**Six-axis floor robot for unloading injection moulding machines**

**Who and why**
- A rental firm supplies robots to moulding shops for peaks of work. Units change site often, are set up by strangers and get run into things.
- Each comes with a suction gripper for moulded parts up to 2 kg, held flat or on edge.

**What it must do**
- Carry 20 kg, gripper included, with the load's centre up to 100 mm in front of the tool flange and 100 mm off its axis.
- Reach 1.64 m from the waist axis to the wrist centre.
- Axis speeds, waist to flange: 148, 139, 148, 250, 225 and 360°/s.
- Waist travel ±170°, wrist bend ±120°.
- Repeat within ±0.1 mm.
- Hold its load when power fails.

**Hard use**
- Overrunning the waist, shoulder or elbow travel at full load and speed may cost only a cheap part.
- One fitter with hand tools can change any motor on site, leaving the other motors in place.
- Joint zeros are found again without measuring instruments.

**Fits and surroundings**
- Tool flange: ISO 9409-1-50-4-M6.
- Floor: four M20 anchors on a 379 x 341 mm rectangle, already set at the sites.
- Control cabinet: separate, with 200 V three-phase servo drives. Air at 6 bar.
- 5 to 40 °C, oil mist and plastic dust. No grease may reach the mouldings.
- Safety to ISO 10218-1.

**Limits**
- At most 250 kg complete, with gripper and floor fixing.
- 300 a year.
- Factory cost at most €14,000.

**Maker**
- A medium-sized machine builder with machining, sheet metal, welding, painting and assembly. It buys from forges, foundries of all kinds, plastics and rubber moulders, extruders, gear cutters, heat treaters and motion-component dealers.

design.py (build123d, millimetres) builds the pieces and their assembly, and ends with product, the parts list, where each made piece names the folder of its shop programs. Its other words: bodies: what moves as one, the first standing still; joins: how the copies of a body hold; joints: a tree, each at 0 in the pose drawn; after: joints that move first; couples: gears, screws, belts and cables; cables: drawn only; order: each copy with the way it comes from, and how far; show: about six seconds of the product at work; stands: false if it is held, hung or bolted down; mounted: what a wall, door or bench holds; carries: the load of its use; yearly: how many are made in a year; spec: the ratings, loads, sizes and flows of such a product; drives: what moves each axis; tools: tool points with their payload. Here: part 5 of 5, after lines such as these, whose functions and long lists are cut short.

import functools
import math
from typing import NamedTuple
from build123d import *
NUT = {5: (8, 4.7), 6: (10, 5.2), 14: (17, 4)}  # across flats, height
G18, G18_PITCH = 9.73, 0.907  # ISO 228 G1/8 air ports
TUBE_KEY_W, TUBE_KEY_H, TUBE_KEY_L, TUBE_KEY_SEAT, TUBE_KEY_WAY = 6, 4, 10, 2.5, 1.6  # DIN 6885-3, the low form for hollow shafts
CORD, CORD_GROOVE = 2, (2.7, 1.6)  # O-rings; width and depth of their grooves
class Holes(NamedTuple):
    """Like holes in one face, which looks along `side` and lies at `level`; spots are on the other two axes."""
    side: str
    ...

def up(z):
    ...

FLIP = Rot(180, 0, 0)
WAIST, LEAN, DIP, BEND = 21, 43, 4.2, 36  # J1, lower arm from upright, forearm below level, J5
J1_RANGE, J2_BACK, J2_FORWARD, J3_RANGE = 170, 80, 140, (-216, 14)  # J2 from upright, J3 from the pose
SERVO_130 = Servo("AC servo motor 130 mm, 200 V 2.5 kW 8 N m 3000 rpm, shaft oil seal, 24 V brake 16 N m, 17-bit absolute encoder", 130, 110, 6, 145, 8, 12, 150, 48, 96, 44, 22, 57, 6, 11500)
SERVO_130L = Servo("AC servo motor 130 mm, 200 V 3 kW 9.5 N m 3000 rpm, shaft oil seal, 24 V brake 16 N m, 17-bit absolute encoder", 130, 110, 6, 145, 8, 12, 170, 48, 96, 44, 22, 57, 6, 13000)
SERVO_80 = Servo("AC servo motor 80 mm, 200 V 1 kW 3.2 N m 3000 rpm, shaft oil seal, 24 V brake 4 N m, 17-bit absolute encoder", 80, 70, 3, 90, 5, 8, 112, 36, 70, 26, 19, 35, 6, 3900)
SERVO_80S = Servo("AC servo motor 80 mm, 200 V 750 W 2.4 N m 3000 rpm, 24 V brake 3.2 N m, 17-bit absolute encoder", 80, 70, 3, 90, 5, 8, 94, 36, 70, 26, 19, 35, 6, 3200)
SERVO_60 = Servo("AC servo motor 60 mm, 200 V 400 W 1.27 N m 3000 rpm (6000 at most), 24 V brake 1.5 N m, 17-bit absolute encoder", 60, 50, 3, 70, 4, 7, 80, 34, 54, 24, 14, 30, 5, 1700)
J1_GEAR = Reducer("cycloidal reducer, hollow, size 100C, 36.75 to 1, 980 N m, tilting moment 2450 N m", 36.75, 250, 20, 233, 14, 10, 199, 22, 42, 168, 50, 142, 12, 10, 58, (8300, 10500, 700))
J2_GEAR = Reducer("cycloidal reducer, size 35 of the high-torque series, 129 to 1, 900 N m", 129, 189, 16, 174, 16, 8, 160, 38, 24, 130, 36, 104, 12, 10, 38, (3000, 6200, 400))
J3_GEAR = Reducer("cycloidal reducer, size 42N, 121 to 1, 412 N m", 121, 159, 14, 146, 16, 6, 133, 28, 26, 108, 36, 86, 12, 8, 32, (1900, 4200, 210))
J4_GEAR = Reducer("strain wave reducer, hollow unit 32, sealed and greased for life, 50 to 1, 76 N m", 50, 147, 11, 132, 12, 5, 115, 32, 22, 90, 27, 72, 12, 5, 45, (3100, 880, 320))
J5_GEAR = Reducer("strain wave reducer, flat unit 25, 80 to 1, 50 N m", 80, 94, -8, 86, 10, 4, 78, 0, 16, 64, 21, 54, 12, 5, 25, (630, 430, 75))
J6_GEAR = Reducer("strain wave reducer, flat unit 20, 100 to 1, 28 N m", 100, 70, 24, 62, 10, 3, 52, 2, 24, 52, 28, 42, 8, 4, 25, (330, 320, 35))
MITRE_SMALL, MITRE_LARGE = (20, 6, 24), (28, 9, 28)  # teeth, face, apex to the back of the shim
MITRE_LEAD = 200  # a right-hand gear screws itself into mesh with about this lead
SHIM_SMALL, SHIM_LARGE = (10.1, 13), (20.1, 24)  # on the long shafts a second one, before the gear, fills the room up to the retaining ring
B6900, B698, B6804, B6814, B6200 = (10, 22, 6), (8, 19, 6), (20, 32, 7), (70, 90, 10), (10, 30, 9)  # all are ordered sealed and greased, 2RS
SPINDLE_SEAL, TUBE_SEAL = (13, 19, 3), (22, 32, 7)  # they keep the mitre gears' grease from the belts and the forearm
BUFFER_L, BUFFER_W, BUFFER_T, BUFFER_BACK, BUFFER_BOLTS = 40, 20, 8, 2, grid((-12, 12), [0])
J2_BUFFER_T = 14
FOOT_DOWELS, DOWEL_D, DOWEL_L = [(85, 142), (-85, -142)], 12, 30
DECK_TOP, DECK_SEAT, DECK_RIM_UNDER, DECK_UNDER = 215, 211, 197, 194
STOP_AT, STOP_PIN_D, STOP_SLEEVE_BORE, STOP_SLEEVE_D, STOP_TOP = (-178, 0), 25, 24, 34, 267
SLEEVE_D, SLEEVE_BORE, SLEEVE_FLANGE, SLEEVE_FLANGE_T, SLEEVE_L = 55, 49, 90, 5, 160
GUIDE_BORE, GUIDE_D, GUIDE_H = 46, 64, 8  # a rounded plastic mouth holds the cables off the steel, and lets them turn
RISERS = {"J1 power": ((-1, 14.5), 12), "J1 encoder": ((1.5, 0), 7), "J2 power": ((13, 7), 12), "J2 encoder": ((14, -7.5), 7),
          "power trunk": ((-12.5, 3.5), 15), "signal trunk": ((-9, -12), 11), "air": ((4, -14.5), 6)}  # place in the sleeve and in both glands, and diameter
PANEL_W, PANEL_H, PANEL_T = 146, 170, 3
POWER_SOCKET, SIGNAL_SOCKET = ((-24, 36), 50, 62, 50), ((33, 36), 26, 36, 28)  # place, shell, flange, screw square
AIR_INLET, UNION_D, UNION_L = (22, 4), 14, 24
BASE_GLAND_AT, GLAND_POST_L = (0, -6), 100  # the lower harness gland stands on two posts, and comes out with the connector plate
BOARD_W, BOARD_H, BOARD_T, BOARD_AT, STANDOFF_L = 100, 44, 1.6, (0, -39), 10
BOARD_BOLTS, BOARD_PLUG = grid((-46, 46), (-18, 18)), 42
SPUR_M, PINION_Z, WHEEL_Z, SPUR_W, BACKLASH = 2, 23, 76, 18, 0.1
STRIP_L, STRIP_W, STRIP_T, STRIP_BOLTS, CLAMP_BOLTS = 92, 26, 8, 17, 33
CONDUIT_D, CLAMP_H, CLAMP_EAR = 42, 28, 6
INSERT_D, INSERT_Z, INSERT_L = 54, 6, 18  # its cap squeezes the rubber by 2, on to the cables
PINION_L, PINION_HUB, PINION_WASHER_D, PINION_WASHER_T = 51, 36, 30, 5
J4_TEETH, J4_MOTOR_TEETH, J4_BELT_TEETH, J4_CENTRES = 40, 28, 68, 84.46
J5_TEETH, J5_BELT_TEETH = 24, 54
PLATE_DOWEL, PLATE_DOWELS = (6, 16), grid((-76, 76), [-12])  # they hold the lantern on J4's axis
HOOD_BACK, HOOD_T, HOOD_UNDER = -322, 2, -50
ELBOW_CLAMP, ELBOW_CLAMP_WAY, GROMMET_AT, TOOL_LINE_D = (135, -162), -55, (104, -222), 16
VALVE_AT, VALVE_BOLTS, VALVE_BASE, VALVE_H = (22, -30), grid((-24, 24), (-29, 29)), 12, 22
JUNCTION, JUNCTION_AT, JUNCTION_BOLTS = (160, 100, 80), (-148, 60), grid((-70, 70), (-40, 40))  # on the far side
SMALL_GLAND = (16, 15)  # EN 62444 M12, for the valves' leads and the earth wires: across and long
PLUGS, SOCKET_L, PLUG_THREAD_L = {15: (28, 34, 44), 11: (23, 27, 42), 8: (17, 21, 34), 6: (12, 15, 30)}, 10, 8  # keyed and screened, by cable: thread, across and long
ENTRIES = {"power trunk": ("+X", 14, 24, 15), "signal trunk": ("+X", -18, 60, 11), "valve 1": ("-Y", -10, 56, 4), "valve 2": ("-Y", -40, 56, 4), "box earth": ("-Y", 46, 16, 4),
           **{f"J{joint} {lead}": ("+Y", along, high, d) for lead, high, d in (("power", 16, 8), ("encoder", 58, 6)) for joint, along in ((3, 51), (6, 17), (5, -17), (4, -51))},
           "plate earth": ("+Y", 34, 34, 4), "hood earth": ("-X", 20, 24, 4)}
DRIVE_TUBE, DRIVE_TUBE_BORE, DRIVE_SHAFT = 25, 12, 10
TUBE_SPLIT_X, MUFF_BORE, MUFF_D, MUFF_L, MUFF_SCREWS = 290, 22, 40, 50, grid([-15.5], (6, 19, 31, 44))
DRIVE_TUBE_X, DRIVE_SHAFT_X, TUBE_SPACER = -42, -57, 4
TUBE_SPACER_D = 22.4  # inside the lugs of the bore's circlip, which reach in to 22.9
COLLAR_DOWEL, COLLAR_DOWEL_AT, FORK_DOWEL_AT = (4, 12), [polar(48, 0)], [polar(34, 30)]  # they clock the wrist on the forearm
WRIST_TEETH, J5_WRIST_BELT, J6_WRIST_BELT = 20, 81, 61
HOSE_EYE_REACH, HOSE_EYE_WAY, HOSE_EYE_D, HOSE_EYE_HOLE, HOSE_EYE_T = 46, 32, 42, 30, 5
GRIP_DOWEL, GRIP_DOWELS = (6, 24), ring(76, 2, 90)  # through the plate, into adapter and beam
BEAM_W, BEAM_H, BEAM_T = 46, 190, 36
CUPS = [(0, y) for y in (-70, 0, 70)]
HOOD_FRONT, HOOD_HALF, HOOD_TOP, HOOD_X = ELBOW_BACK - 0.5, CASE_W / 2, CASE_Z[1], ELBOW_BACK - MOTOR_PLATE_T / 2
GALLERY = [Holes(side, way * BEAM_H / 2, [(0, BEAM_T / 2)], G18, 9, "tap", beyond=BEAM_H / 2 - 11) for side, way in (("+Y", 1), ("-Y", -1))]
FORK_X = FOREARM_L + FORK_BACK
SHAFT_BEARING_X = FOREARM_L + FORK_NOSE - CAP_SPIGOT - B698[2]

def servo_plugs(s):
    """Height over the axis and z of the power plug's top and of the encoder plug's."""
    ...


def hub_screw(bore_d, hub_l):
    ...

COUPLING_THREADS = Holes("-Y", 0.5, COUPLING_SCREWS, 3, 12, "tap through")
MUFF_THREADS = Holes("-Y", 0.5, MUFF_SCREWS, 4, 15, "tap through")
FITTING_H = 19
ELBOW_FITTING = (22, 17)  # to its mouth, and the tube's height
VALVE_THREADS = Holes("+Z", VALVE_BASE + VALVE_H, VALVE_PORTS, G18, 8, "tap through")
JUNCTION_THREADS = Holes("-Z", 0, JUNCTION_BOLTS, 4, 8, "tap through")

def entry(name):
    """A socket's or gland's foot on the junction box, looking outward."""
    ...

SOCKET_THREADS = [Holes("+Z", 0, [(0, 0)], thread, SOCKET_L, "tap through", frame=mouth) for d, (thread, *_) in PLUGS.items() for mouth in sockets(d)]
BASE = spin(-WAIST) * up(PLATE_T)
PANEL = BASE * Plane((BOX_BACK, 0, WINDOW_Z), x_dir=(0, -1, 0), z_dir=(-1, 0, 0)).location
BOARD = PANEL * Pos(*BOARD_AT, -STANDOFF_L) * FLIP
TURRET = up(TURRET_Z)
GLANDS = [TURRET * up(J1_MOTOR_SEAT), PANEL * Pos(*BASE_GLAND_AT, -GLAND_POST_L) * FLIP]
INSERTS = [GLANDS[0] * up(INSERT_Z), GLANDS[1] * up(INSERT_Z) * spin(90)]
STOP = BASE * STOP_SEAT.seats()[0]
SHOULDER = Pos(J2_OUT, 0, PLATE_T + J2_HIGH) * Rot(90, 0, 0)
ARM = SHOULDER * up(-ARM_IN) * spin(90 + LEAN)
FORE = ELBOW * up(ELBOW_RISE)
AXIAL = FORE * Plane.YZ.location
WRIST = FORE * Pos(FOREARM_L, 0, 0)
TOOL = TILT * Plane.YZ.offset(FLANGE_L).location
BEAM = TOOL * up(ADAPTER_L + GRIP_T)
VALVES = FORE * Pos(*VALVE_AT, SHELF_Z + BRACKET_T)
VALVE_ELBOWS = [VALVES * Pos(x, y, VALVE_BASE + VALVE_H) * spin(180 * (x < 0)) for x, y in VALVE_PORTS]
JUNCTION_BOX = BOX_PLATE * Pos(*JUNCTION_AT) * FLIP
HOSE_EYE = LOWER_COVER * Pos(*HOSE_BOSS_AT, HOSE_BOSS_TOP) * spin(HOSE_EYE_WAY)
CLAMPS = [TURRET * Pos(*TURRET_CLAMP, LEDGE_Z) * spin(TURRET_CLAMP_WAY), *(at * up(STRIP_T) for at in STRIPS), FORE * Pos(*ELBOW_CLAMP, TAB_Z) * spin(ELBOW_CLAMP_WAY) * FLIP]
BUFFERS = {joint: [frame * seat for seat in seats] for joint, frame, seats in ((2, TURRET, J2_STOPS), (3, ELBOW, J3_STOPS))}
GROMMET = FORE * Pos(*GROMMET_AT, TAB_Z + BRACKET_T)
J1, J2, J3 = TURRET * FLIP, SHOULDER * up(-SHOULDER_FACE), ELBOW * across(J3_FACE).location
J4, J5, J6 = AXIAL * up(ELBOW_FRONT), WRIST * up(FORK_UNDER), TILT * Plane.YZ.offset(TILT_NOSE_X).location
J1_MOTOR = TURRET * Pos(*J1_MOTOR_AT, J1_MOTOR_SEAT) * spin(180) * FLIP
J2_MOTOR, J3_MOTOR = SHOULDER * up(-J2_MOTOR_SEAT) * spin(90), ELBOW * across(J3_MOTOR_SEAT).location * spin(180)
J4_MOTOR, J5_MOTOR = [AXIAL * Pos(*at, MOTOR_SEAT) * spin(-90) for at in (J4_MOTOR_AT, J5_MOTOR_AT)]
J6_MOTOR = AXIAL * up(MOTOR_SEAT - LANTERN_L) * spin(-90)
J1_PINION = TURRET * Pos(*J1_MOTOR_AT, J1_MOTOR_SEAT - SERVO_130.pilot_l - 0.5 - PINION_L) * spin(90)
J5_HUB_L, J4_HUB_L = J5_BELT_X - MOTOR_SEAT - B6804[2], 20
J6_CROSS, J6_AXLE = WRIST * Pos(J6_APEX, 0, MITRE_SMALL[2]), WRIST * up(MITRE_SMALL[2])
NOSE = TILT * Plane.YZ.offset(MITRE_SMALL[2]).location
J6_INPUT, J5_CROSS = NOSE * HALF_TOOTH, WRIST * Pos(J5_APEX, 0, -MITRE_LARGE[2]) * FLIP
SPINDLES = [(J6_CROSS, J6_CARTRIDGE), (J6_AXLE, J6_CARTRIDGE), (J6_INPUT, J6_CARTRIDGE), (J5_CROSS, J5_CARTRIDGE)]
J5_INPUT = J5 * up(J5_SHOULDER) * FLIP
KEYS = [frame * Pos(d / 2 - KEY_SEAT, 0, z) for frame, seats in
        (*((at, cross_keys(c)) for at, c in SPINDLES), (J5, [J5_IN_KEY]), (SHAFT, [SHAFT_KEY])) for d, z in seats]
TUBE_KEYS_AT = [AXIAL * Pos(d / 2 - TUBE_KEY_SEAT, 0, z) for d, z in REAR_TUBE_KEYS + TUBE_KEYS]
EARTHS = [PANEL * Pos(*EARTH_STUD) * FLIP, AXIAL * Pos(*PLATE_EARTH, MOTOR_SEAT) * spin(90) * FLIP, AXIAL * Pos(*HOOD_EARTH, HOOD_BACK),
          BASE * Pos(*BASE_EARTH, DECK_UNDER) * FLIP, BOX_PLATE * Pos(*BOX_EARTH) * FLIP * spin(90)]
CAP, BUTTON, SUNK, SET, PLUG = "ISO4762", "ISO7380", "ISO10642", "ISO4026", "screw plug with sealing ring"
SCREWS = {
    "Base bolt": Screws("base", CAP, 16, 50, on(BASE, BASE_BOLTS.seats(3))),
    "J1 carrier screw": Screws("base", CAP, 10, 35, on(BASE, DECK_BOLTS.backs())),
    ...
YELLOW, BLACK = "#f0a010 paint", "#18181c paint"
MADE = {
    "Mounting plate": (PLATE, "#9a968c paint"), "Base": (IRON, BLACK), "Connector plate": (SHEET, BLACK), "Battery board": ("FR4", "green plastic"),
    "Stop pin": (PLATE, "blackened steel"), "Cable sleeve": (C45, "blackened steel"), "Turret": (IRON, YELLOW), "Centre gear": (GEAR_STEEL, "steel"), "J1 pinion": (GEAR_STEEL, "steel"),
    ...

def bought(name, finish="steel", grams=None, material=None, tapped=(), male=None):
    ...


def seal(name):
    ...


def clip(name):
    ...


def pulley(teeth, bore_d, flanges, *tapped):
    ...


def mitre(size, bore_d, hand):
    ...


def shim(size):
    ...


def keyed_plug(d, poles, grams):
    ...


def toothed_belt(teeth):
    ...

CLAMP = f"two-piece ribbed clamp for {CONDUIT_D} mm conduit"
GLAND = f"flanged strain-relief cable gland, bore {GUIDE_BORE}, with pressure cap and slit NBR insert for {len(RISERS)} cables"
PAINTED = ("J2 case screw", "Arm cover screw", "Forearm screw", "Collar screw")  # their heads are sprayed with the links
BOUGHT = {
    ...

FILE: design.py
    "Spindle shim": shim(SHIM_SMALL), "Shaft shim": shim(SHIM_SMALL), "Tube shim": shim(SHIM_LARGE), "Sleeve ring": seal(f"O-ring {SLEEVE_D - 4} x {CORD} NBR"),
    "Harness gland": bought(GLAND, "black plastic", material="PA6"), "Gland cap": bought(GLAND, "black aluminium", material="aluminium"), "Gland insert": seal(GLAND),
    "Gland post": bought(f"hexagon standoff M5 x {GLAND_POST_L}", "zinc steel", 38, "steel", [Holes(side, z, [(0, 0)], 5, 12, "tap through") for side, z in (("-Z", 0), ("+Z", GLAND_POST_L))]),
    "Sleeve guide": bought(f"push-in cable bush with a rounded mouth, {GUIDE_BORE} x {SLEEVE_BORE}", "black plastic", material="PA6"), "Clamp nut": {"bought": "ISO4032 M6"},
    "J6 spacer": bought("hardened and ground spacer sleeve 10.2 x 13 x 12", material="steel"), "J5 spacer": bought("hardened and ground spacer sleeve 10.2 x 13 x 26", material="steel"),
    "Key": bought("parallel key DIN 6885 A 3 x 3 x 8", material="steel"), "Tube spacer": bought(f"spacer sleeve 20.2 x {TUBE_SPACER_D} x {TUBE_SPACER}", material="steel"),
    "Tube key": bought(f"low parallel key {TUBE_KEY_W} x {TUBE_KEY_H} x {TUBE_KEY_L}", material="steel"),
    "Wave spring": {**clip("gap wave spring 27 x 31.5 for a 32 mm bearing, free height 3, 60 N at 1.5"), "flexible": True},
    "Spindle seal": seal("shaft seal G {} x {} x {} NBR".format(*SPINDLE_SEAL)), "Tube seal": seal("shaft seal DIN 3760 A {} x {} x {} NBR".format(*TUBE_SEAL)),
    "Idler spacer": bought("spacer sleeve 10.2 x 15 x 3", material="steel"),
    "Plate dowel": {"bought": "ISO2338 {}x{}".format(*PLATE_DOWEL)}, "Collar dowel": {"bought": "ISO2338 {}x{}".format(*COLLAR_DOWEL)},
    "Gripper dowel": {"bought": "ISO2338 {}x{}".format(*GRIP_DOWEL)},
    "Shaft circlip": clip("shaft circlip DIN 471 10 x 1"), "Tube circlip": clip("spiral retaining ring without lugs, for a 20 mm shaft, 1.2 thick, 1.9 wide"),
    "Bore circlip": clip("bore circlip DIN 472 32 x 1.2"),
    "Trunnion shim": bought("shim ring 70.2 x 76 x 1.5", material="steel"), "Earth washer": bought("toothed lock washer DIN 6797 M5", "zinc steel"),
    "Tube mitre gear": mitre(MITRE_LARGE, B6804[0], "left"), "J5 mitre gear": mitre(MITRE_LARGE, B6900[0], "right"),
    "Shaft mitre gear": mitre(MITRE_SMALL, DRIVE_SHAFT, "left"), "J6 mitre gear": mitre(MITRE_SMALL, B6900[0], "right"), "Nose mitre gear": mitre(MITRE_SMALL, B6900[0], "left"),
    "J4 motor pulley": pulley(J4_MOTOR_TEETH, SERVO_80S.shaft, "one flange", hub_screw(SERVO_80S.shaft, J4_HUB_L)),
    "J5 motor pulley": pulley(J5_TEETH, SERVO_60.shaft, "one flange", hub_screw(SERVO_60.shaft, J5_HUB_L)),
    "Tube pulley": pulley(J5_TEETH, B6804[0], "one flange", hub_screw(B6804[0], J5_HUB_L)),
    "Wrist pulley": pulley(WRIST_TEETH, B6900[0], "two flanges"), "Plain pulley": pulley(WRIST_TEETH, B6900[0], "no flange"),
    "J4 belt": toothed_belt(J4_BELT_TEETH), "J5 belt": toothed_belt(J5_BELT_TEETH), "Upper belt": toothed_belt(J6_WRIST_BELT), "Lower belt": toothed_belt(J5_WRIST_BELT),
    "Coupling": bought("clamping bellows coupling 30 x 32, bores 14 and 10, 5 N m", "aluminium", 45, tapped=[COUPLING_THREADS]),
    "Tube coupling": bought(f"rigid clamp coupling {MUFF_D} x {MUFF_L}, bore {MUFF_BORE} with keyway, 20 N m", "aluminium", 105, tapped=[MUFF_THREADS]),
    "Base dowel": {"bought": f"ISO2338 {DOWEL_D}x{DOWEL_L}"}, "Tool dowel": {"bought": "ISO2338 6x12"}, "Base washer": {"bought": "ISO7089 M16"}, "Drive shaft washer": {"bought": "ISO7089 M5"},
    "End washer": bought("shaft end washer 4.3 x 12 x 2", material="steel"), "End screw": {"bought": f"{BUTTON} M4x10"},
    "Pinion washer": bought(f"countersunk shaft end washer 6.6 x {PINION_WASHER_D} x {PINION_WASHER_T}", material="steel"),
    **{name: bought(f"stop pad {BUFFER_L} x {BUFFER_W} x {thickness}, polyurethane 95 Shore A bonded to a steel back", "black rubber", grams)
       for name, thickness, grams in (("Shoulder buffer", J2_BUFFER_T, 22), ("Stop buffer", BUFFER_T, 17))},
    "Stop sleeve": bought(f"polyurethane tube {STOP_SLEEVE_BORE} x {STOP_SLEEVE_D}, 95 Shore A", "black rubber", 30),
    "Clamp foot": bought(CLAMP, "black plastic", material="PA6"), "Clamp cap": bought(CLAMP, "black plastic", material="PA6"),
    "Power socket": bought("keyed flange socket with cable clamp, shell 50, 500 V, 8 poles of 46 A and 32 of 23 A", "aluminium", 260),
    "Signal socket": bought("keyed flange socket with cable clamp, shell 26, 41 poles, 60 V 3 A", "aluminium", 70),
    "Earth nut": {"bought": "ISO4032 M5"}, "Earth terminal": bought("ring terminal M5 for 2.5 mm2", "zinc steel", 2, "copper"),
    "Standoff": bought("hexagon standoff M3 x 10", "brass", 2, "brass", [Holes("+Z", STANDOFF_L, [(0, 0)], 3, STANDOFF_L, "tap through")]),
    "Junction box": bought("die-cast EMC junction box {} x {} x {} with partition, ten keyed sockets wired through, 500 V".format(*JUNCTION), BLACK, 1150, "aluminium", [JUNCTION_THREADS, *SOCKET_THREADS]),
    "Power trunk plug": keyed_plug(15, "23 poles, 500 V 20 A", 90), "Signal trunk plug": keyed_plug(11, "19 poles, 60 V 7 A", 70),
    "Power lead plug": keyed_plug(8, "7 poles, 500 V 20 A", 35), "Signal lead plug": keyed_plug(6, "8 poles, 30 V 2 A", 15),
    "Grommet": seal(f"push-in grommet, bore {TOOL_LINE_D}, for a {TOOL_LINE_D + 4} mm hole"),
    "Valve island": bought("valve island, two 24 V 2 W solenoid valves, normally open for suction and normally closed for blow-off, with vacuum ejector, G1/8", "dark grey paint", 420, tapped=[VALVE_THREADS]),
    "Air inlet": bought("push-in bulkhead union M14 x 1 for 6 mm tube", "zinc steel", 20, "brass", male=(UNION_D, UNION_L - 4)),
    "Air inlet nut": bought("lock nut M14 x 1", "zinc steel", 3, "brass", [Holes("+Z", NUT[UNION_D][1], [(0, 0)], UNION_D, NUT[UNION_D][1], "tap through")]),
    "Valve fitting": bought("swivel push-in elbow G1/8 for 6 mm tube", "#6c9ce0 plastic", 14, male=(G18, 6)),
    "Gripper fitting": bought("push-in fitting G1/8 for 6 mm tube", "steel", 12, male=(G18, 6)), "Gallery plug": bought(f"{PLUG} G1/8", "zinc steel", male=(G18, 7)),
    "Suction cup": bought("bellows suction cup 40 mm NBR with G1/8 stem", "black rubber", 22, male=(G18, 7.5)),
    **{name: bought(f"{PLUG} M{s.d} x {s.length}", YELLOW, male=(s.d, s.length)) if s.head == PLUG else {"bought": f"{s.head} M{s.d}x{s.length}"} | ({"finish": YELLOW} if name in PAINTED else {})
       for name, s in SCREWS.items()}}

COUNT = {"Base dowel": 2, "Base washer": 4, "Standoff": 4, "Valve fitting": 4, "Suction cup": 3, "Needle bearing": 3, "Idler roller": 2, "Shaft circlip": 2, "Clamp nut": 2,
         "Tube key": 4, "Plate dowel": 2, "Collar dowel": 2, "Clamp strip": 2, "Shoulder buffer": 2, "Stop buffer": 2, "Gland post": 2, "Hub ring": 2, "Tube shim": 2, "Shaft shim": 2,
         "Gripper dowel": 2, "Power lead plug": 4, "Signal lead plug": 4,
         **{name: len(s.places) for name, s in SCREWS.items()}}


def each(*names):
    """The copies of these pieces; a name with a number is one copy, and one with @ a group."""
    return [copy for name in names for copy in ([name] if name[0] == "@" or name.rpartition("-")[2].isdigit() else [f"{name}-{k + 1}" for k in range(COUNT.get(name, 1))])]


def motor_case(joint):
    return [f"{joint} stator", f"{joint} brake", f"{joint} encoder"]


def pair(name, k):
    """The two copies on the k-th of the wrist's short shafts."""
    return [f"{name}-{2 * k - 1}", f"{name}-{2 * k}"]


def spindle(k):
    """Shaft, gear, spacer and driven hub of the k-th of those shafts."""
    shaft, gear, spacer = [f"J6 {name}-{k}" if k < 4 else f"J5 {name}-1" for name in ("cross shaft", "mitre gear", "spacer")]
    return shaft, "Nose mitre gear-1" if k == 3 else gear, spacer, {1: "Wrist pulley-1", 2: "Plain pulley-1", 3: "J6 wave generator-1", 4: "Wrist pulley-2"}[k]


def spindle_body(k):
    return [*spindle(k), *pair("Key", k), *pair("Wrist bearing inner", k), f"Spindle shim-{k}", f"End washer-{k}", f"End screw-{k}"]


def clamp(k):
    return [f"Clamp foot-{k}", f"Clamp cap-{k}"]


BODIES = {
    "base": [],
    "turret": ["Turret", "J1 case", "J1 case ring", "J1 seal", "Harness gland-1", "Gland insert-1", "Gland cap-1", *motor_case("J1"), "J1 motor ring", "J2 case", "J2 case ring", *motor_case("J2"), "J2 motor ring",
               "Shoulder buffer", "Turret bracket", *clamp(1)],
    "j1 input": ["J1 input sleeve", "Centre gear"],
    "j1 rotor": ["J1 rotor", "J1 pinion", "Pinion washer"],
    "j2 rotor": ["J2 rotor", "J2 input gear"],
    "lower arm": ["Lower arm", "Hub ring", "J2 carrier", "J3 carrier", "J2 washer ring", "J3 washer ring", "Shoulder cover", "Elbow cover", "Clamp strip", *clamp(2), *clamp(3)],
    "elbow": ["Elbow housing", "J3 case", "J3 case ring", "J3 motor ring", *(name for joint in ("J3", "J4", "J5", "J6") for name in motor_case(joint)), "Stop buffer",
              "J4 case", "Nose ring", "J4 seal", "Motor plate", "J4 nut plate", "J5 nut plate", "Motor lantern", "Plate dowel", "Wave spring", "Tube bearing outer-1", "J4 belt", "J5 belt",
              "Earth terminal-2", "Earth washer-2", "Earth terminal-3", "Earth washer-3", "Earth terminal-5", "Earth washer-5", "Earth washer-7", "Earth nut-2",
              "Motor hood", "Box plate", "Junction box", "Power trunk plug", "Signal trunk plug", "Power lead plug", "Signal lead plug",
              "Elbow bracket", "Grommet", *clamp(4), "Clamp nut", "Valve island", "Valve fitting"],
    "j3 rotor": ["J3 rotor", "J3 input gear"],
    "j4 input": ["J4 wave generator", "J4 pulley"],
    "j4 rotor": ["J4 rotor", "J4 motor pulley"],
    "j5 rotor": ["J5 rotor", "J5 motor pulley"],
    "forearm": ["J4 output", "J4 hub", "Forearm", "Wrist collar", "Collar dowel", "Tube seal", "Spindle seal-1", "Spindle seal-4", "Tube bearing outer-2", "Bore circlip", "Wrist fork", "Shaft bearing outer", "Bearing cap", "J6 cartridge-1", "J5 cartridge",
                *pair("Wrist bearing outer", 1), *pair("Wrist bearing outer", 4), "J5 case", "Trunnion bearing outer", "Upper belt", "Lower belt", "Upper idler bush",
                "Lower idler bush", "Idler roller", "Idler spacer", "End washer-6", "Upper wrist cover", "Lower wrist cover", "Hose eye"],
    "j5 tube": ["Drive tube", "Rear drive tube", "Tube coupling", "Tube pulley", "Tube mitre gear", *pair("Tube bearing inner", 1), "Needle bearing", "Tube shim", "Tube spacer", "Tube circlip", "Tube key"],
    "j5 cross": spindle_body(4),
    "j5 input": ["J5 wave generator", "Plain pulley-2", "Key-9", "End washer-5", "End screw-5"],
    "j6 shaft": ["J6 rotor", "Coupling", "Drive shaft", "Shaft mitre gear", "Key-10", "Shaft shim", "Shaft circlip", "Shaft bearing inner", "Drive shaft washer"],
    "j6 cross": spindle_body(1),
    "tilt": ["Tilting body", "Sealing cap", "J5 output", "Trunnion", "Trunnion bearing inner", "Trunnion shim", "Spindle seal-2", "Spindle seal-3", "J6 cartridge-2", *pair("Wrist bearing outer", 2), *pair("Wrist bearing outer", 3), "J6 case"],
    "j6 axle": spindle_body(2),
    "j6 input": spindle_body(3),
    "flange": ["J6 output", "Tool flange", "Tool dowel", "Tool adapter", "Gripper plate", "Gripper dowel", "Vacuum beam", "Suction cup", "Gallery plug", "Gripper fitting"]}


def point(frame, *at):
    return [round(v, 3) for v in (frame * Pos(*at or (0, 0, 0))).position]


def way(frame, *direction):
    """A direction of that frame, its +z if none is given."""
    return [round(v, 6) for v in ((frame * Pos(*direction or (0, 0, 1))).position - frame.position).normalized()]


def hinge(name, on_body, moves, frame, *limits):
    return {"name": name, "type": "hinge", "on": on_body, "moves": moves, "at": point(frame), "axis": way(frame), **({"range": list(limits)} if limits else {})}


def shaft_hinge(name, on_body, frame):
    return hinge(name, on_body, name, frame)


def couple(follows, drive, follower, driver, **words):
    return {"follows": follows, "drive": drive, "between": each(follower, driver), **words}


def drive(joint, rated, peak, speed, **words):
    return {"joint": joint, "by": each(f"{joint.upper()} stator", f"{joint.upper()} rotor"), "rated": rated, "peak": peak, "speed": speed, "brake": True, **words}


def put(frame, travel, *names):
    """These come down that frame's z axis."""
    return {"put": each(*names), "from": way(frame), "travel": travel}


def put_in_mesh(frame, travel, name):
    return {**put(frame, travel, name), "lead": MITRE_LEAD, "at": point(frame)}


def screw(*names, singly=False):
    """Each set of screws, a step for each side that they come from."""
    sides = {}
    for name in names:
        for copy, place in zip(each(name), SCREWS[name].places):
            sides.setdefault((name, singly and copy, *(round(v, 2) for v in way(place))), []).append((copy, place))
    return [put(some[0][1], SCREWS[side[0]].length + 5, *(copy for copy, _ in some)) for side, some in sides.items()]


def group(name, first, *then):
    return {"group": name, "steps": [{"put": each(*first)}, *then]}


def put_key(k, name="Key", places=KEYS):
    return put(places[k - 1] * Rot(0, 90, 0), 10, f"{name}-{k}")


def put_tube_key(k):
    return put_key(k, "Tube key", TUBE_KEYS_AT)


def put_buffers(joint, name):
    return [*(put(at, 10, copy) for at, copy in zip(BUFFERS[joint], each(name))), *screw(f"J{joint} buffer screw")]


def put_gland(k):
    return [put(GLANDS[k - 1], 30, f"{name}-{k}") for name in ("Harness gland", "Gland insert", "Gland cap")]


def whole_motor(joint):
    return [*motor_case(joint), f"{joint} rotor"]


def spindle_steps(k, housing):
    """Builds a short shaft in its housing, on the bench."""
    (shaft, gear, spacer, hub), at = spindle(k), SPINDLES[k - 1][0]
    inner, outer = pair("Wrist bearing inner", k), pair("Wrist bearing outer", k)
    return [group(f"bearings {k}", [housing], put(at * FLIP, 15, f"Spindle seal-{k}"), put(at * FLIP, 15, inner[0], outer[0]), put(at, 45, spacer), put(at, 15, inner[1], outer[1])),
            group(f"shaft {k}", [shaft], put_key(2 * k - 1), put(at, 70, gear), put(at, 70, f"Spindle shim-{k}"), put(at, 70, f"@bearings {k}"), put_key(2 * k), put(at, 25, hub),
                  put(at, 10, f"End washer-{k}"), put(at, 15, f"End screw-{k}"))]


AFT, ABOVE = AXIAL * FLIP, Location()
ORDER = [
    group("J1 reducer", ["J1 case", "J1 carrier", "J1 input sleeve"], put(TURRET, 30, "J1 case ring"), put(TURRET, 20, "Centre gear"), *screw("Centre gear screw")),
    group("waist", ["Turret"], put(J1, 80, "@J1 reducer"), *screw("J1 case screw")),
    group("sleeve", ["Cable sleeve"], put(TURRET, SLEEVE_L, "Sleeve ring"), put(J1, 20, "Sleeve guide")),
    group("pedestal", ["Base"], put(TURRET, 100, "@waist"), *screw("J1 carrier screw"), put(J1, 380, "@sleeve"), *screw("Sleeve screw"),
          put(J1, 10, "Earth washer-4"), put(J1, 10, "Earth terminal-4"), *screw("Base earth screw")),
    {"put": each("Mounting plate")}, put(BASE, 30, "Base dowel"), put(BASE, 60, "@pedestal"), *(put(BASE, 20, washer) for washer in each("Base washer")), *screw("Base bolt", singly=True),
    put(TURRET, 40, "J1 seal"), *put_gland(1), *screw("Gland screw"),
    group("stop", ["Stop pin"], put(STOP, 65, "Stop sleeve")), put(STOP, 110, "@stop"), *screw("Stop pin screw", "Grease outlet plug"),
    group("panel", ["Connector plate"], put(PANEL, 25, "Power socket", "Signal socket"), *screw("Socket screw"), put(PANEL, 30, "Air inlet"), put(BOARD, 30, "Air inlet nut"),
          put(BOARD, 10, "Earth washer-1"), put(BOARD, 10, "Earth terminal-1"), *screw("Panel earth screw"), put(PANEL, 15, "Earth washer-6"), put(PANEL, 15, "Earth nut-1"),
          put(BOARD, 15, "Standoff"), *screw("Standoff screw"), put(BOARD, 20, "Battery board"), *screw("Board screw"),
          put(BOARD, 40, "Gland post"), *screw("Gland post screw"), *put_gland(2), *screw("Base gland screw")),
    put(PANEL, 150, "@panel"), *screw("Panel screw"),
    group("J1 motor", whole_motor("J1"), put(J1_MOTOR, 60, "J1 pinion"), put(J1_MOTOR, 10, "Pinion washer"), *screw("Pinion screw")),
    put(TURRET, 40, "J1 motor ring"), put(TURRET, 80, "@J1 motor"), *screw("J1 motor screw"),
    group("J2 reducer", ["J2 case", "J2 carrier"], put(J2 * FLIP, 45, "J2 case ring")), put(J2, 50, "@J2 reducer"), *screw("J2 case screw"),
    group("J2 motor", whole_motor("J2"), put(J2_MOTOR, 60, "J2 input gear"), *screw("J2 input screw")),
    put(J2 * FLIP, 20, "J2 motor ring"), put(J2 * FLIP, 110, "@J2 motor"), *screw("J2 motor screw", "Turret grease plug", "Shoulder plug"), *put_buffers(2, "Shoulder buffer"),
    put(J2, 20, "Turret bracket"), *screw("Turret bracket screw"), put(CLAMPS[0], 30, *clamp(1)), *screw("Turret clamp screw"),
    group("arm", ["Lower arm"], put(ARM * FLIP, 20, "Hub ring"), *screw("Hub grease plug")), put(ARM, 60, "@arm"), put(ARM, 50, "J2 washer ring"), *screw("J2 carrier screw"),
    group("J3 reducer", ["J3 case", "J3 carrier"], put(J3 * FLIP, 35, "J3 case ring")),
    group("J3 motor", whole_motor("J3"), put(J3_MOTOR, 40, "J3 input gear"), *screw("J3 input screw")),
    group("J4 reducer", ["J4 case", "J4 output", "J4 wave generator"], put(AFT, 20, "J4 pulley"), *screw("J4 pulley screw")),
    group("elbow", ["Elbow housing"], put(J3, 40, "@J3 reducer"), *screw("J3 case screw"),
          put(J3 * FLIP, 20, "J3 motor ring"), put(J3 * FLIP, 90, "@J3 motor"), *screw("J3 motor screw", "Elbow grease plug", "Elbow boss plug"),
          *put_buffers(3, "Stop buffer"), put(AXIAL, 95, "@J4 reducer"), put(AXIAL, 40, "Nose ring"), *screw("Nose ring screw", "Nose ring plug"),
          put(AXIAL, 35, "J4 seal"), put(AXIAL, 35, "J4 hub"), *screw("Hub screw"), put(AXIAL, 20, "Forearm"), *screw("Forearm screw", singly=True)),
    put(J3 * FLIP, 60, "@elbow"), put(ARM, 50, "J3 washer ring"), *screw("J3 carrier screw"), put(ARM, 20, "Shoulder cover", "Elbow cover"), *screw("Arm cover screw", "Arm plug"),
    # The wrist is built on the bench, with both its long shafts
    *spindle_steps(1, "J6 cartridge-1"), *spindle_steps(2, "Trunnion"), *spindle_steps(3, "J6 cartridge-2"), *spindle_steps(4, "J5 cartridge"),
    group("drive shaft", ["Drive shaft"], put(AFT, 720, "Shaft circlip-1"), put(AXIAL, 70, "Shaft shim-1"), put_key(10), put(AXIAL, 70, "Shaft mitre gear"),
          put(AXIAL, 55, "Shaft shim-2"), put(AXIAL, 55, "Shaft circlip-2")),
    group("collar", ["Wrist collar"], put(AXIAL, 15, "Tube bearing inner-2", "Tube bearing outer-2"), put(AXIAL, 15, "Bore circlip"), put(AFT, 85, "Tube seal"),
          put(AFT, 15, "Collar dowel-1"), put(AXIAL, 15, "Collar dowel-2")),
    group("rear tube", ["Rear drive tube"], put(AFT, 20, "Needle bearing-1"), put_tube_key(2)),

    group("drive tube", ["Drive tube"], put(AFT, 20, "Needle bearing-3"), put(AXIAL, 20, "Needle bearing-2"), put(AXIAL, 135, "@collar"), put(AXIAL, 40, "Tube spacer"),
          put(AXIAL, 35, "Tube shim-1"), put_tube_key(4), put(AXIAL, 35, "Tube mitre gear"), put(AXIAL, 25, "Tube shim-2"), put(AXIAL, 25, "Tube circlip"),
          put_tube_key(3), put(AFT, 35, "Tube coupling"), put(AFT, 35, "@rear tube"), *screw("Tube coupling screw")),
    group("tilting body", ["Tilting body"], put(J5_INPUT, 15, "Sealing cap"), put(NOSE, 55, "@shaft 3"), *screw("Nose cartridge screw", "Tilt grease plug"), put(J6, 25, "J6 case", "J6 output"), *screw("J6 case screw"),
          put(TOOL, 15, "Tool flange"), *screw("Flange screw")),
    group("trunnion", ["@shaft 2"], put(J5_INPUT, 45, "Trunnion bearing inner", "Trunnion bearing outer")),
    group("J5 reducer", ["J5 case", "J5 output", "J5 wave generator"], put_key(9), put(J5_INPUT, 20, "Plain pulley-2"), put(J5_INPUT, 10, "End washer-5"), put(J5_INPUT, 15, "End screw-5")),
    group("wrist", ["Wrist fork"], put(AXIAL, 20, "Shaft bearing inner", "Shaft bearing outer"), put(AFT, 140, "@drive shaft"), put(AXIAL, 20, "Drive shaft washer"),
          *screw("Drive shaft screw"), put(AXIAL, 15, "Bearing cap"), *screw("Bearing cap screw"), put(AFT, 700, "@drive tube"), *screw("Fork screw", "Collar plug", "Fork grease plug"),
          put_in_mesh(J6_CROSS, 45, "@shaft 1"), *screw("J6 cartridge screw"), put_in_mesh(J5_CROSS, 50, "@shaft 4"), *screw("J5 cartridge screw"),
          put(AXIAL, 120, "@tilting body"), put(J5_INPUT, 30, "@J5 reducer"), *screw("J5 case screw"), put(WRIST, 20, "Trunnion shim"),
          put_in_mesh(J6_AXLE, 45, "@trunnion"), *screw("Trunnion screw"),
          {"put": each("Upper belt", "Lower belt"), "in_place": "wound"},  # each is hooked over its flanged pulley and pushed on to the plain one
          put(WRIST, 20, "Idler spacer"), put(WRIST, 15, "Idler roller-1"), put(WRIST, 20, "Upper idler bush"), *screw("Upper idler screw"),
          put(J5_INPUT, 30, "Lower idler bush"), put(J5_INPUT, 15, "Idler roller-2"), put(J5_INPUT, 10, "End washer-6"), *screw("Lower idler screw"),
          put(WRIST, 30, "Upper wrist cover"), *screw("Upper cover screw"), put(J5_INPUT, 40, "Lower wrist cover"), *screw("Lower cover screw", "Cover plug"),
          put(HOSE_EYE, 20, "Hose eye"), *screw("Hose eye screw")),
    put(AXIAL, 600, "@wrist"), *screw("Collar screw", singly=True),
    # Its motors go on behind the elbow
    put_tube_key(1), group("tube pulley", ["Tube pulley"], *screw("Tube set screw")), put(AFT, 55, "@tube pulley"),
    group("J4 motor", whole_motor("J4"), put(AXIAL, 30, "J4 motor pulley"), *screw("J4 set screw")),
    group("J5 motor", whole_motor("J5"), put(AXIAL, 30, "J5 motor pulley"), *screw("J5 set screw")),
    group("J6 motor", whole_motor("J6"), put(AXIAL, 30, "Coupling"), *screw("Motor clamp screw")),
    group("lantern", ["Motor lantern"], put(AXIAL, 15, "Wave spring"), put(AXIAL, 15, "Tube bearing inner-1", "Tube bearing outer-1")),
    group("motor plate", ["Motor plate"], put(AFT, 10, "Earth washer-2"), put(AFT, 10, "Earth terminal-2"), *screw("Elbow earth screw"),
          put(AXIAL, 15, "J4 nut plate", "J5 nut plate"), *screw("Keeper screw")),
    # Both belts hang on their driven pulleys, and the bare plate goes on its dowels. Each motor then goes in by itself, at the inner end of its slots,
    # while its belt is held open through the side window; it comes out the same way.
    put(AFT, 45, "J4 belt"), put(AFT, 45, "J5 belt"), put(AFT, 20, "Plate dowel"), put(AFT, 60, "@motor plate"), *screw("Motor plate screw"),
    put(AFT, 35, "@lantern"), put(AFT, 55, "@J6 motor"), *screw("J6 motor screw"), put(SCREWS["Shaft clamp screw"].places[0], 45, "Shaft clamp screw"),
    put(AFT, 55, "@J4 motor"), *screw("J4 motor screw"), put(AFT, 40, "@J5 motor"), *screw("J5 motor screw"),
    group("hood", ["Motor hood"], put(AXIAL, 10, "Earth washer-3"), put(AXIAL, 10, "Earth terminal-3"), *screw("Hood earth screw"), put(AFT, 15, "Earth washer-7"), put(AFT, 15, "Earth nut-2")),
    group("box", ["Box plate"], put(JUNCTION_BOX, 10, "Earth washer-5"), put(JUNCTION_BOX, 10, "Earth terminal-5"), *screw("Box earth screw"),
          put(JUNCTION_BOX, 20, "Junction box"), *screw("Junction box screw")),
    put(JUNCTION_BOX, 30, "@box"), *screw("Box plate screw"),
    put(AFT, 300, "@hood"), *screw("Hood screw"),
    put(AXIAL, 20, "Power trunk plug", "Signal trunk plug"), put(FORE * FLIP, 20, "Power lead plug", "Signal lead plug"),
    # Dress pack and gripper
    group("bracket", ["Elbow bracket"], put(FORE, 20, "Valve island"), *screw("Valve screw"), put(FORE, 15, "Valve fitting"), put(FORE, 15, "Grommet"),
          put(CLAMPS[3], 30, *clamp(4)), *screw("Elbow clamp screw"), put(FORE, 10, "Clamp nut")),
    put(J3, 130, "@bracket"), *screw("Bracket screw"),
    put(J3, 20, "Clamp strip"), *screw("Arm strip screw"), put(ARM, 30, *clamp(2)), put(ARM, 30, *clamp(3)), *screw("Arm clamp screw"),
    put(TOOL, 15, "Tool dowel"), put(TOOL, 20, "Tool adapter"), *screw("Adapter screw"),
    group("beam", ["Vacuum beam"], put(BEAM, 15, "Suction cup"), put(BEAM * GALLERY[1].seats()[0], 15, "Gallery plug"), put(BEAM * GALLERY[0].seats()[0], 15, "Gripper fitting"),
          put(BEAM * FLIP, 15, "Gripper dowel"), put(BEAM * FLIP, 25, "Gripper plate")),
    put(TOOL, 20, "@beam"), *screw("Gripper screw")]


def via(body, frame, at, heading):
    return [body, point(frame, *at), way(frame, *heading)]


def cable(d, finish, *through):
    return {"d": d, "finish": finish, "through": list(through)}


def plug(body, motor, servo, k, along=0):
    """A motor's power (0) or encoder (1) plug, entered from outside, or along the motor: 1 from behind, -1 from the flange."""
    high, z = servo_plugs(servo)[k]
    if along:
        return via(body, motor, (high - 6.5, 0, z - along * 0.3 * (servo.cap_l if k else servo.brake_l)), (0, 0, along))
    return via(body, motor, (high, 0, z), (-1, 0, 0))


def riser(source, name):
    """From its socket through the base's gland, in a slack loop, and up the waist's sleeve to the turret's gland: it twists between the two glands only."""
    (u, v), _ = RISERS[name]
    low, high = [[via(body, INSERTS[k], (u, v, z), (0, 0, 1)) for z in (0, INSERT_L)] for body, k in (("base", 1), ("turret", 0))]
    loop = [via("base", BASE, at, heading) for at, heading in (((18, v, 22 - u), (1, 0, 0)), ((88 + 1.6 * u, v, 86), (0, 0, 1)), ((u, v, DECK_UNDER + 2), (0, 0, 1)))]
    return [via("base", PANEL, source, (0, 0, -1)), *low, *loop, *high]


def pin(socket, u, v):
    return socket[0][0] + u, socket[0][1] + v, PANEL_T - 16


def conduit_way(lift):
    """Out from the turret's clamp, in a loop that hangs outside the connector box, up the lower arm, and in a loop behind the elbow, outside the arm's plane."""
    def clamped(k, *alongs):
        body, (x, z) = (("turret", (lift, 0)), ("lower arm", (0, -lift)), ("lower arm", (0, -lift)), ("elbow", (-lift, 0)))[k]
        return [via(body, CLAMPS[k], (x, along, CLAMP_H + z), (0, -1, 0)) for along in alongs]

    def free(body, frame, at, heading):
        return via(body, frame * Pos(0, lift, 0), at, heading)

    return [*clamped(0, 18, -STRIP_W / 2), free("turret", ABOVE, (52, -240, 296), (0.55, -0.3, -0.8)), free("turret", ABOVE, (122, -252, 250), (1, 0, 0.1)),
            free("lower arm", ABOVE, (170, -238, 335), (-0.05, 0.25, 1)), *clamped(1, STRIP_W / 2), *clamped(2, -STRIP_W / 2),
            free("elbow", FORE, (-145, -232, -80), (0.05, -0.1, 1)), free("elbow", FORE, (10, -238, 48), (1, 0.15, 0.5)), *clamped(3, STRIP_W / 2, -20)]


def trunk(source, name, lift, crest, fall):
    """Over the back of the turret and down its drum into the conduit, under the arm's lowest sweep."""
    return [*riser(source, name), via("turret", ABOVE, crest, (-0.8, -0.7, 0)), via("turret", ABOVE, fall, (0.2, -0.2, -1)), *conduit_way(lift)]


def junction(name, heading=1):
    d = ENTRIES[name][3]
    return via("elbow", JUNCTION_BOX * entry(name), (0, 0, SOCKET_L + PLUGS[d][2] if d in PLUGS else SMALL_GLAND[1]), (0, 0, heading))


def under_hood(name, *then):
    """Down from the box and in under the hood's edge, in a loop long enough to draw the motor plate back; the hood slides off over it."""
    x = JUNCTION_AT[0] + ENTRIES[name][1]
    return [junction(name), via("elbow", FORE, (x - 12, HOOD_HALF, HOOD_UNDER - ENTRIES[name][2] / 2 - 4), (-0.4, -1, 0)), *then]


def motor_leads(joint, motor, servo, *backs):
    """Power and encoder lead of a wrist motor, each by a place (x, y, z) behind it."""
    return [cable(d, finish, *under_hood(f"{joint} {lead}", via("elbow", FORE, backs[k], (0, -0.6, 1)), plug("elbow", motor, servo, k, 1)))
            for k, (lead, d, finish) in enumerate((("power", 8, "orange rubber"), ("encoder", 6, "grey rubber")))]


def valve_port(k, heading):
    return via("elbow", VALVE_ELBOWS[k], (ELBOW_FITTING[0], 0, ELBOW_FITTING[1]), (heading, 0, 0))


TOOL_LINE = [via("elbow", GROMMET, (0, 0, 12), (0, 0, -1)), via("elbow", GROMMET, (0, 0, -20), (0, 0, -1)), via("elbow", FORE, (126, -212, 12), (0.55, 0.25, -1)),
             via("elbow", FORE, (210, -165, -62), (1, 0.55, -0.45)), via("forearm", FORE, (330, -105, -98), (1, 0.08, 0)),
             via("forearm", WRIST, (-115, -72, -29), (1, 0, 0.05)), via("forearm", WRIST, (0, -70, -46), (1, 0.1, -0.35)),
             via("forearm", HOSE_EYE, (HOSE_EYE_REACH, 0, HOSE_EYE_T / 2), (0.4, -0.5, 1)), via("flange", TOOL, (-30, -166, 35), (0, 0, 1))]
RUBBER, PALE = "black rubber", "#dcd8c0 plastic"

# Electrics. The controller, in its own cabinet, has the six drivers with their overload trips, the brake outputs and the two-channel stop circuit that cuts them.
# Rails: 200 V three-phase from each driver. J1 takes 12 A (peak 24) and J2 14 A (peak 30), in 2.5 mm2 on 46 A contacts; J3 6 A (peak 17) in 1.5 mm2,
#   J4 4.4 A (13), J5 and J6 2.7 A (8) in 0.75 mm2, on contacts of 20 A or more;
#   24 V, 4 A for six brakes and two valves; 5 V, 1 A for six encoders; 3.6 V, 1 mA from the battery board for their turn counters; air at 6 bar.
# J1, J2: motor and brake by a power lead from the power socket; encoder by a lead from the signal socket.
# J3 to J6: motors and brakes by the black trunk, encoders and valves by the blue trunk, to the junction box, and from there by two leads a motor.
#   Trunks and leads end there in keyed plugs. Each is screened, with its screen closed all round on the plug's shell; in the box the encoders' pairs have a metal room of their own.
#   The harness is made up on a board with the base's sockets, and is drawn up the waist and the conduit, the black trunk first, by its plug (34).
#   The blue trunk and the air tube follow it bare, and the blue trunk's plug is crimped on at the elbow.
# All that passes the waist is robot cable for a twist of 360 degrees a metre; between the glands it sees 330 at most.
# Earth: a core in each power lead to the motor's frame, and wires of 2.5 mm2 to the connector plate, the base, the motor plate, the box's plate and the hood.
CABLES = [
    cable(12, "orange rubber", *riser(pin(POWER_SOCKET, -11, 11), "J1 power"), via("turret", ABOVE, (-52, 14, 462), (-1, 0.1, 0.7)),
          via("turret", ABOVE, (-92, 66, 482), (0, 1, 0.4)), plug("turret", J1_MOTOR, SERVO_130, 0, -1)),
    cable(7, "grey rubber", *riser(pin(SIGNAL_SOCKET, -9, 1), "J1 encoder"), via("turret", ABOVE, (-50, 18, 490), (-1, 0.5, 1)),
          via("turret", ABOVE, (-90, 72, 572), (-0.1, 0.8, 1)), plug("turret", J1_MOTOR, SERVO_130, 1)),
    cable(12, "orange rubber", *riser(pin(POWER_SOCKET, -10, -9), "J2 power"), via("turret", ABOVE, (67, 18, 507), (1, 0.1, 0.9)),
          via("turret", ABOVE, (140, 55, 548), (0.8, 1, 0)), plug("turret", J2_MOTOR, SERVO_130L, 0, -1)),
    cable(7, "grey rubber", *riser(pin(SIGNAL_SOCKET, -7, -6), "J2 encoder"), via("turret", ABOVE, (52, 6, 436), (1, 0.4, 0)), via("turret", ABOVE, (100, 40, 380), (0.6, 0.4, -1)),
          via("turret", ABOVE, (190, 52, 312), (1, 0, 0.2)), via("turret", ABOVE, (250, 62, 410), (0, 0.2, 1)), via("turret", ABOVE, (228, 214, 512), (-0.8, 1, 0.5)),
          plug("turret", J2_MOTOR, SERVO_130L, 1)),
    cable(CONDUIT_D, RUBBER, *conduit_way(0)),
    cable(15, RUBBER, *trunk(pin(POWER_SOCKET, 11, 1), "power trunk", 8, (-54, -34, 458), (-86, -88, 392)),
          via("elbow", FORE, (192, -70, 104), (0, 1, 0.2)), via("elbow", FORE, (120, 60, 105), (-1, 0.9, -0.2)), junction("power trunk", -1)),
    cable(11, "#2858a8 rubber", *trunk(pin(SIGNAL_SOCKET, 2, -2), "signal trunk", -5.5, (-58, -62, 456), (-102, -92, 396)), via("elbow", FORE, (208, -80, 108), (0, 1, 0.6)),
          via("elbow", FORE, (115, 45, 135), (-1, 0.9, -0.2)), via("elbow", FORE, (40, 135, 80), (-0.7, 0.3, -0.2)), junction("signal trunk", -1)),
    cable(8, "orange rubber", junction("J3 power"), via("elbow", FORE, (-104, 112, -105), (0, 0, -1)), plug("elbow", J3_MOTOR, SERVO_80, 0)),
    cable(6, "grey rubber", junction("J3 encoder"), plug("elbow", J3_MOTOR, SERVO_80, 1)),
    *motor_leads("J4", J4_MOTOR, SERVO_80S, (-262, 58, -22), (-280, 52, -5)),
    *motor_leads("J5", J5_MOTOR, SERVO_60, (-272, -10, -22), (-292, -12, -8)),
    *(cable(d, finish, *under_hood(f"J6 {lead}", via("elbow", FORE, at, (-1, -0.4, 0.1)), via("elbow", FORE, turn, (0, -1, 0.2)), plug("elbow", J6_MOTOR, SERVO_60, k, 1)))
      for k, (lead, d, finish, at, turn) in enumerate((("power", 8, "orange rubber", (-205, 70, -54), (-250, 32, -48)), ("encoder", 6, "grey rubber", (-215, 56, -42), (-256, 25, -35))))),
    *(cable(4, "dark grey rubber", junction(name), via("elbow", FORE, (-160 + y, 60, 150), (0.2, -1, 0)), via("elbow", VALVES, (-66, y, VALVE_BASE + VALVE_H / 2), (1, 0, 0)))
      for name, y in (("valve 1", 11), ("valve 2", -11))),
    cable(4, "red rubber", via("base", BOARD, (BOARD_PLUG, 0, BOARD_T + 6), (0, 0, 1)), via("base", PANEL, (52, -8, -39), (0, 1, 0)), via("base", PANEL, pin(SIGNAL_SOCKET, 10, -4), (0, 0, 1))),
    cable(4, "#90b020 rubber", via("base", PANEL, pin(POWER_SOCKET, 20, -9), (0, 0, -1)), via("base", PANEL, (-35, 4, -30), (-0.2, -1, 0.6)), via("base", EARTHS[0], (-18, 0, 3.6), (1, 0, 0))),
    cable(4, "#90b020 rubber", via("base", PANEL, pin(POWER_SOCKET, 1, 19), (0, 0, -1)), via("base", BASE, (-20, 68, 36), (0, -1, 0)), via("base", EARTHS[3], (-18, 0, 3.6), (1, 0, 0))),
    cable(4, "#90b020 rubber", *under_hood("plate earth"), via("elbow", FORE, (-100, 55, -52), (1, -0.2, 0.2)), via("elbow", EARTHS[1], (-18, 0, 3.6), (1, 0, 0))),
    cable(4, "#90b020 rubber", junction("box earth"), via("elbow", FORE, (-78, 112, 148), (1, -0.2, 0)), via("elbow", EARTHS[4], (-18, 0, 3.6), (1, 0, 0))),
    cable(4, "#90b020 rubber", junction("hood earth"), via("elbow", FORE, (-262, 112, -12), (0, 0, -1)), via("elbow", FORE, (-264, 92, -55), (0, -1, 0)),
          via("elbow", FORE, (-270, 72, 20), (0, 0, 1)), via("elbow", FORE, (-280, 0, 100), (0, -1, 0)),
          via("elbow", FORE, (-305, -62, 10), (-0.1, 0, -1)), via("elbow", EARTHS[2], (-18, 0, 3.6), (1, 0, 0))),
    # Air: from the inlet to the valves, from the suction valve to the ejector, and vacuum or blow-off to the gripper, in a sleeve under the forearm
    cable(6, PALE, *trunk((*AIR_INLET, PANEL_T - UNION_L), "air", -14.5, (-52, -48, 462), (-112, -92, 400)),
          via("elbow", FORE, (250, -80, 150), (0, 0.6, 1)), via("elbow", FORE, (170, -45, 178), (-1, 0, 0.1)), valve_port(2, -1)),
    cable(6, PALE, valve_port(1, 1), via("elbow", FORE, (-170, 10, 165), (0, 1, -0.3)), via("elbow", FORE, (0, 45, 180), (1, 0, 0)), via("elbow", FORE, (150, 5, 172), (0, -1, 0.2)), valve_port(3, -1)),
    cable(6, PALE, valve_port(0, 1), via("elbow", FORE, (-140, -35, 178), (-1, 0, -0.1)), via("elbow", FORE, (-215, -58, 152), (0, -1, -0.8)), via("elbow", FORE, (-130, -84, 132), (1, 0, 0)),
          via("elbow", FORE, (45, -88, 165), (1, -0.2, 0.15)), via("elbow", FORE, (100, -170, 182), (0.15, -1, 0)),
          *TOOL_LINE, via("flange", TOOL, (40, -150, 135), (1, 0.8, 0.2)), via("flange", TOOL, (85, 0, 95), (0, 1, -0.2)),
          via("flange", TOOL, (35, 165, 78), (-1, 0.2, 0)), via("flange", BEAM, (0, BEAM_H / 2 + FITTING_H, BEAM_T / 2), (0, -1, 0))),
    cable(TOOL_LINE_D, RUBBER, *TOOL_LINE)]

product = {
    "name": "Six-axis industrial robot, 20 kg at 1.64 m",
    "yearly": 300,
    "pieces": {**{name: {"folder": name.lower().replace(" ", "_"), "material": material, "finish": finish} for name, (material, finish) in MADE.items()}, **BOUGHT},
    "bodies": {body: each(*names, *(name for name, s in SCREWS.items() if s.body == body)) for body, names in BODIES.items()},
    "joins": [*([*each(a, b), "press"] for a, b in (
        ("J1 seal", "Turret"), ("J4 seal", "Nose ring"), ("Needle bearing-1", "Rear drive tube"), ("Needle bearing-2", "Drive tube"), ("Tool dowel", "Tool flange"),
        ("Sleeve guide", "Cable sleeve"), ("Grommet", "Elbow bracket"), ("Tube seal", "Wrist collar"), ("Spindle seal-1", "J6 cartridge-1"), ("Spindle seal-2", "Trunnion"), ("Spindle seal-3", "J6 cartridge-2"), ("Spindle seal-4", "J5 cartridge"),
        ("Collar dowel-1", "Wrist collar"), ("Collar dowel-2", "Wrist collar"), ("Plate dowel-1", "Elbow housing"), ("Plate dowel-2", "Elbow housing"),
        ("Needle bearing-3", "Drive tube"), ("Sealing cap", "Tilting body"), ("Stop sleeve", "Stop pin"), ("Gripper dowel-1", "Vacuum beam"), ("Gripper dowel-2", "Vacuum beam"))),
        *([*each(a, b), "snap"] for a, b in (
            ("Shaft circlip-1", "Drive shaft"), ("Shaft circlip-2", "Drive shaft"), ("Tube circlip", "Drive tube"), ("Bore circlip", "Wrist collar"))),
        *([*each("Coupling", shaft), "clamp"] for shaft in ("J6 rotor", "Drive shaft"))],
    # Stops stand just past both ends of J1, J2 and J3; the wrist's ends are the controller's alone.
    # The ranges are the bare robot's. With this gripper's tube on, the controller holds J4 to 90 degrees either way of the pose, and J6 to half a turn.
    "joints": [
        hinge("j1", "base", "turret", TURRET, -J1_RANGE - WAIST, J1_RANGE - WAIST),
        hinge("j2", "turret", "lower arm", SHOULDER * FLIP, LEAN - J2_BACK, LEAN + J2_FORWARD),
        {**hinge("j3", "lower arm", "elbow", J3 * FLIP, *J3_RANGE), "after": {"j2": LEAN}},
        hinge("j4", "elbow", "forearm", J4, -90, 270),
        hinge("j5", "forearm", "tilt", WRIST, -120 - BEND, 120 - BEND),
        hinge("j6", "tilt", "flange", TOOL, -360, 360),
        shaft_hinge("j1 input", "turret", TURRET), shaft_hinge("j1 rotor", "turret", J1_PINION), shaft_hinge("j2 rotor", "turret", J2_MOTOR * FLIP),
        shaft_hinge("j3 rotor", "elbow", J3_MOTOR * FLIP), shaft_hinge("j4 input", "elbow", J4), shaft_hinge("j4 rotor", "elbow", J4_MOTOR),
        shaft_hinge("j5 input", "forearm", J5), shaft_hinge("j5 cross", "forearm", J5_CROSS), shaft_hinge("j5 tube", "forearm", AXIAL * up(FORK_X) * FLIP),
        shaft_hinge("j5 rotor", "elbow", J5_MOTOR), shaft_hinge("j6 input", "tilt", NOSE), shaft_hinge("j6 axle", "tilt", J6_AXLE),
        shaft_hinge("j6 cross", "forearm", J6_CROSS), shaft_hinge("j6 shaft", "forearm", AXIAL * up(SHAFT_BEARING_X) * FLIP)],  # J6's rotor turns with this shaft, but in its stator on the elbow
    # Turning J4 also drives J5 and J6, and turning J5 drives J6, through the gears; the controller takes that out, and each couple follows one joint
    "couples": [
        couple("j1 input", "j1", "J1 input sleeve", "J1 case", ratio=-J1_GEAR.ratio, unit=True),
        couple("j1 rotor", "j1 input", "J1 pinion", "Centre gear", ratio=-WHEEL_Z / PINION_Z),
        couple("j2 rotor", "j2", "J2 input gear", "J2 carrier", ratio=J2_GEAR.ratio, unit=True),
        couple("j3 rotor", "j3", "J3 input gear", "J3 carrier", ratio=-J3_GEAR.ratio, unit=True),
        couple("j4 input", "j4", "J4 wave generator", "J4 output", ratio=-J4_GEAR.ratio, unit=True),
        couple("j4 rotor", "j4 input", "J4 motor pulley", "J4 pulley", belt="J4 belt-1"),
        couple("j5 input", "j5", "J5 wave generator", "J5 output", ratio=-J5_GEAR.ratio, unit=True),
        couple("j5 cross", "j5 input", "Wrist pulley-2", "Plain pulley-2", belt="Lower belt-1"),
        couple("j5 tube", "j5 cross", "Tube mitre gear", "J5 mitre gear", ratio=-1),
        couple("j5 rotor", "j5 tube", "J5 motor pulley", "Tube pulley", belt="J5 belt-1"),
        couple("j6 input", "j6", "J6 wave generator", "J6 output", ratio=-J6_GEAR.ratio, unit=True),
        couple("j6 axle", "j6 input", "J6 mitre gear-2", "Nose mitre gear", ratio=-1),
        couple("j6 cross", "j6 axle", "Wrist pulley-1", "Plain pulley-1", belt="Upper belt-1"),
        couple("j6 shaft", "j6 cross", "Shaft mitre gear", "J6 mitre gear-1", ratio=-1)],
    "drives": [drive("j1", 750, 1500, 148), drive("j2", 900, 1900, 139), drive("j3", 310, 900, 148), drive("j4", 76, 216, 250),
               drive("j5", 50, 110, 225, **{"with": "j4"}), drive("j6", 25, 56, 360, **{"with": "j4"})],
    "tools": [{"on": "Tool flange-1", "at": point(TOOL), "payload_kg": 20}],
    "carries": [{"on": ["Tool flange-1"], "newtons": 200}],
    "cables": CABLES,
    "order": ORDER,
    "show": [{"move": {"j2": 22, "j3": -24, "j5": 10}, "seconds": 1}, {"move": {"j2": 0, "j3": 0, "j5": 0}, "seconds": 0.8},
             {"move": {"j1": -100, "j2": 40, "j3": -30, "j4": -90, "j5": 30, "j6": 90}, "seconds": 1.5}, {"move": {"j2": 78, "j3": -42, "j5": 14, "j6": 180}, "seconds": 1},
             {"move": {"j2": 30, "j3": -35, "j4": 0, "j5": -100}, "seconds": 1}, {"move": {"j1": 0, "j2": 0, "j3": 0, "j5": 0, "j6": 0}, "seconds": 1.2}],
    "stands": False,
    "mounted": ["Mounting plate-1"],
    "spec": {"grams": 217000, "mates": [["Tool flange-1", "PCD 50"]],
             # The cups work at 0.8 bar below the air's pressure, which holds parts of about 3 kg on edge
             "flows": [{"of": "air", "bar": 0.8, "in": point(BEAM, *cup, BEAM_T + 4), "out": point(BEAM, 0, BEAM_H / 2 + 8, BEAM_T / 2), "bore": 3.5} for cup in CUPS]}}
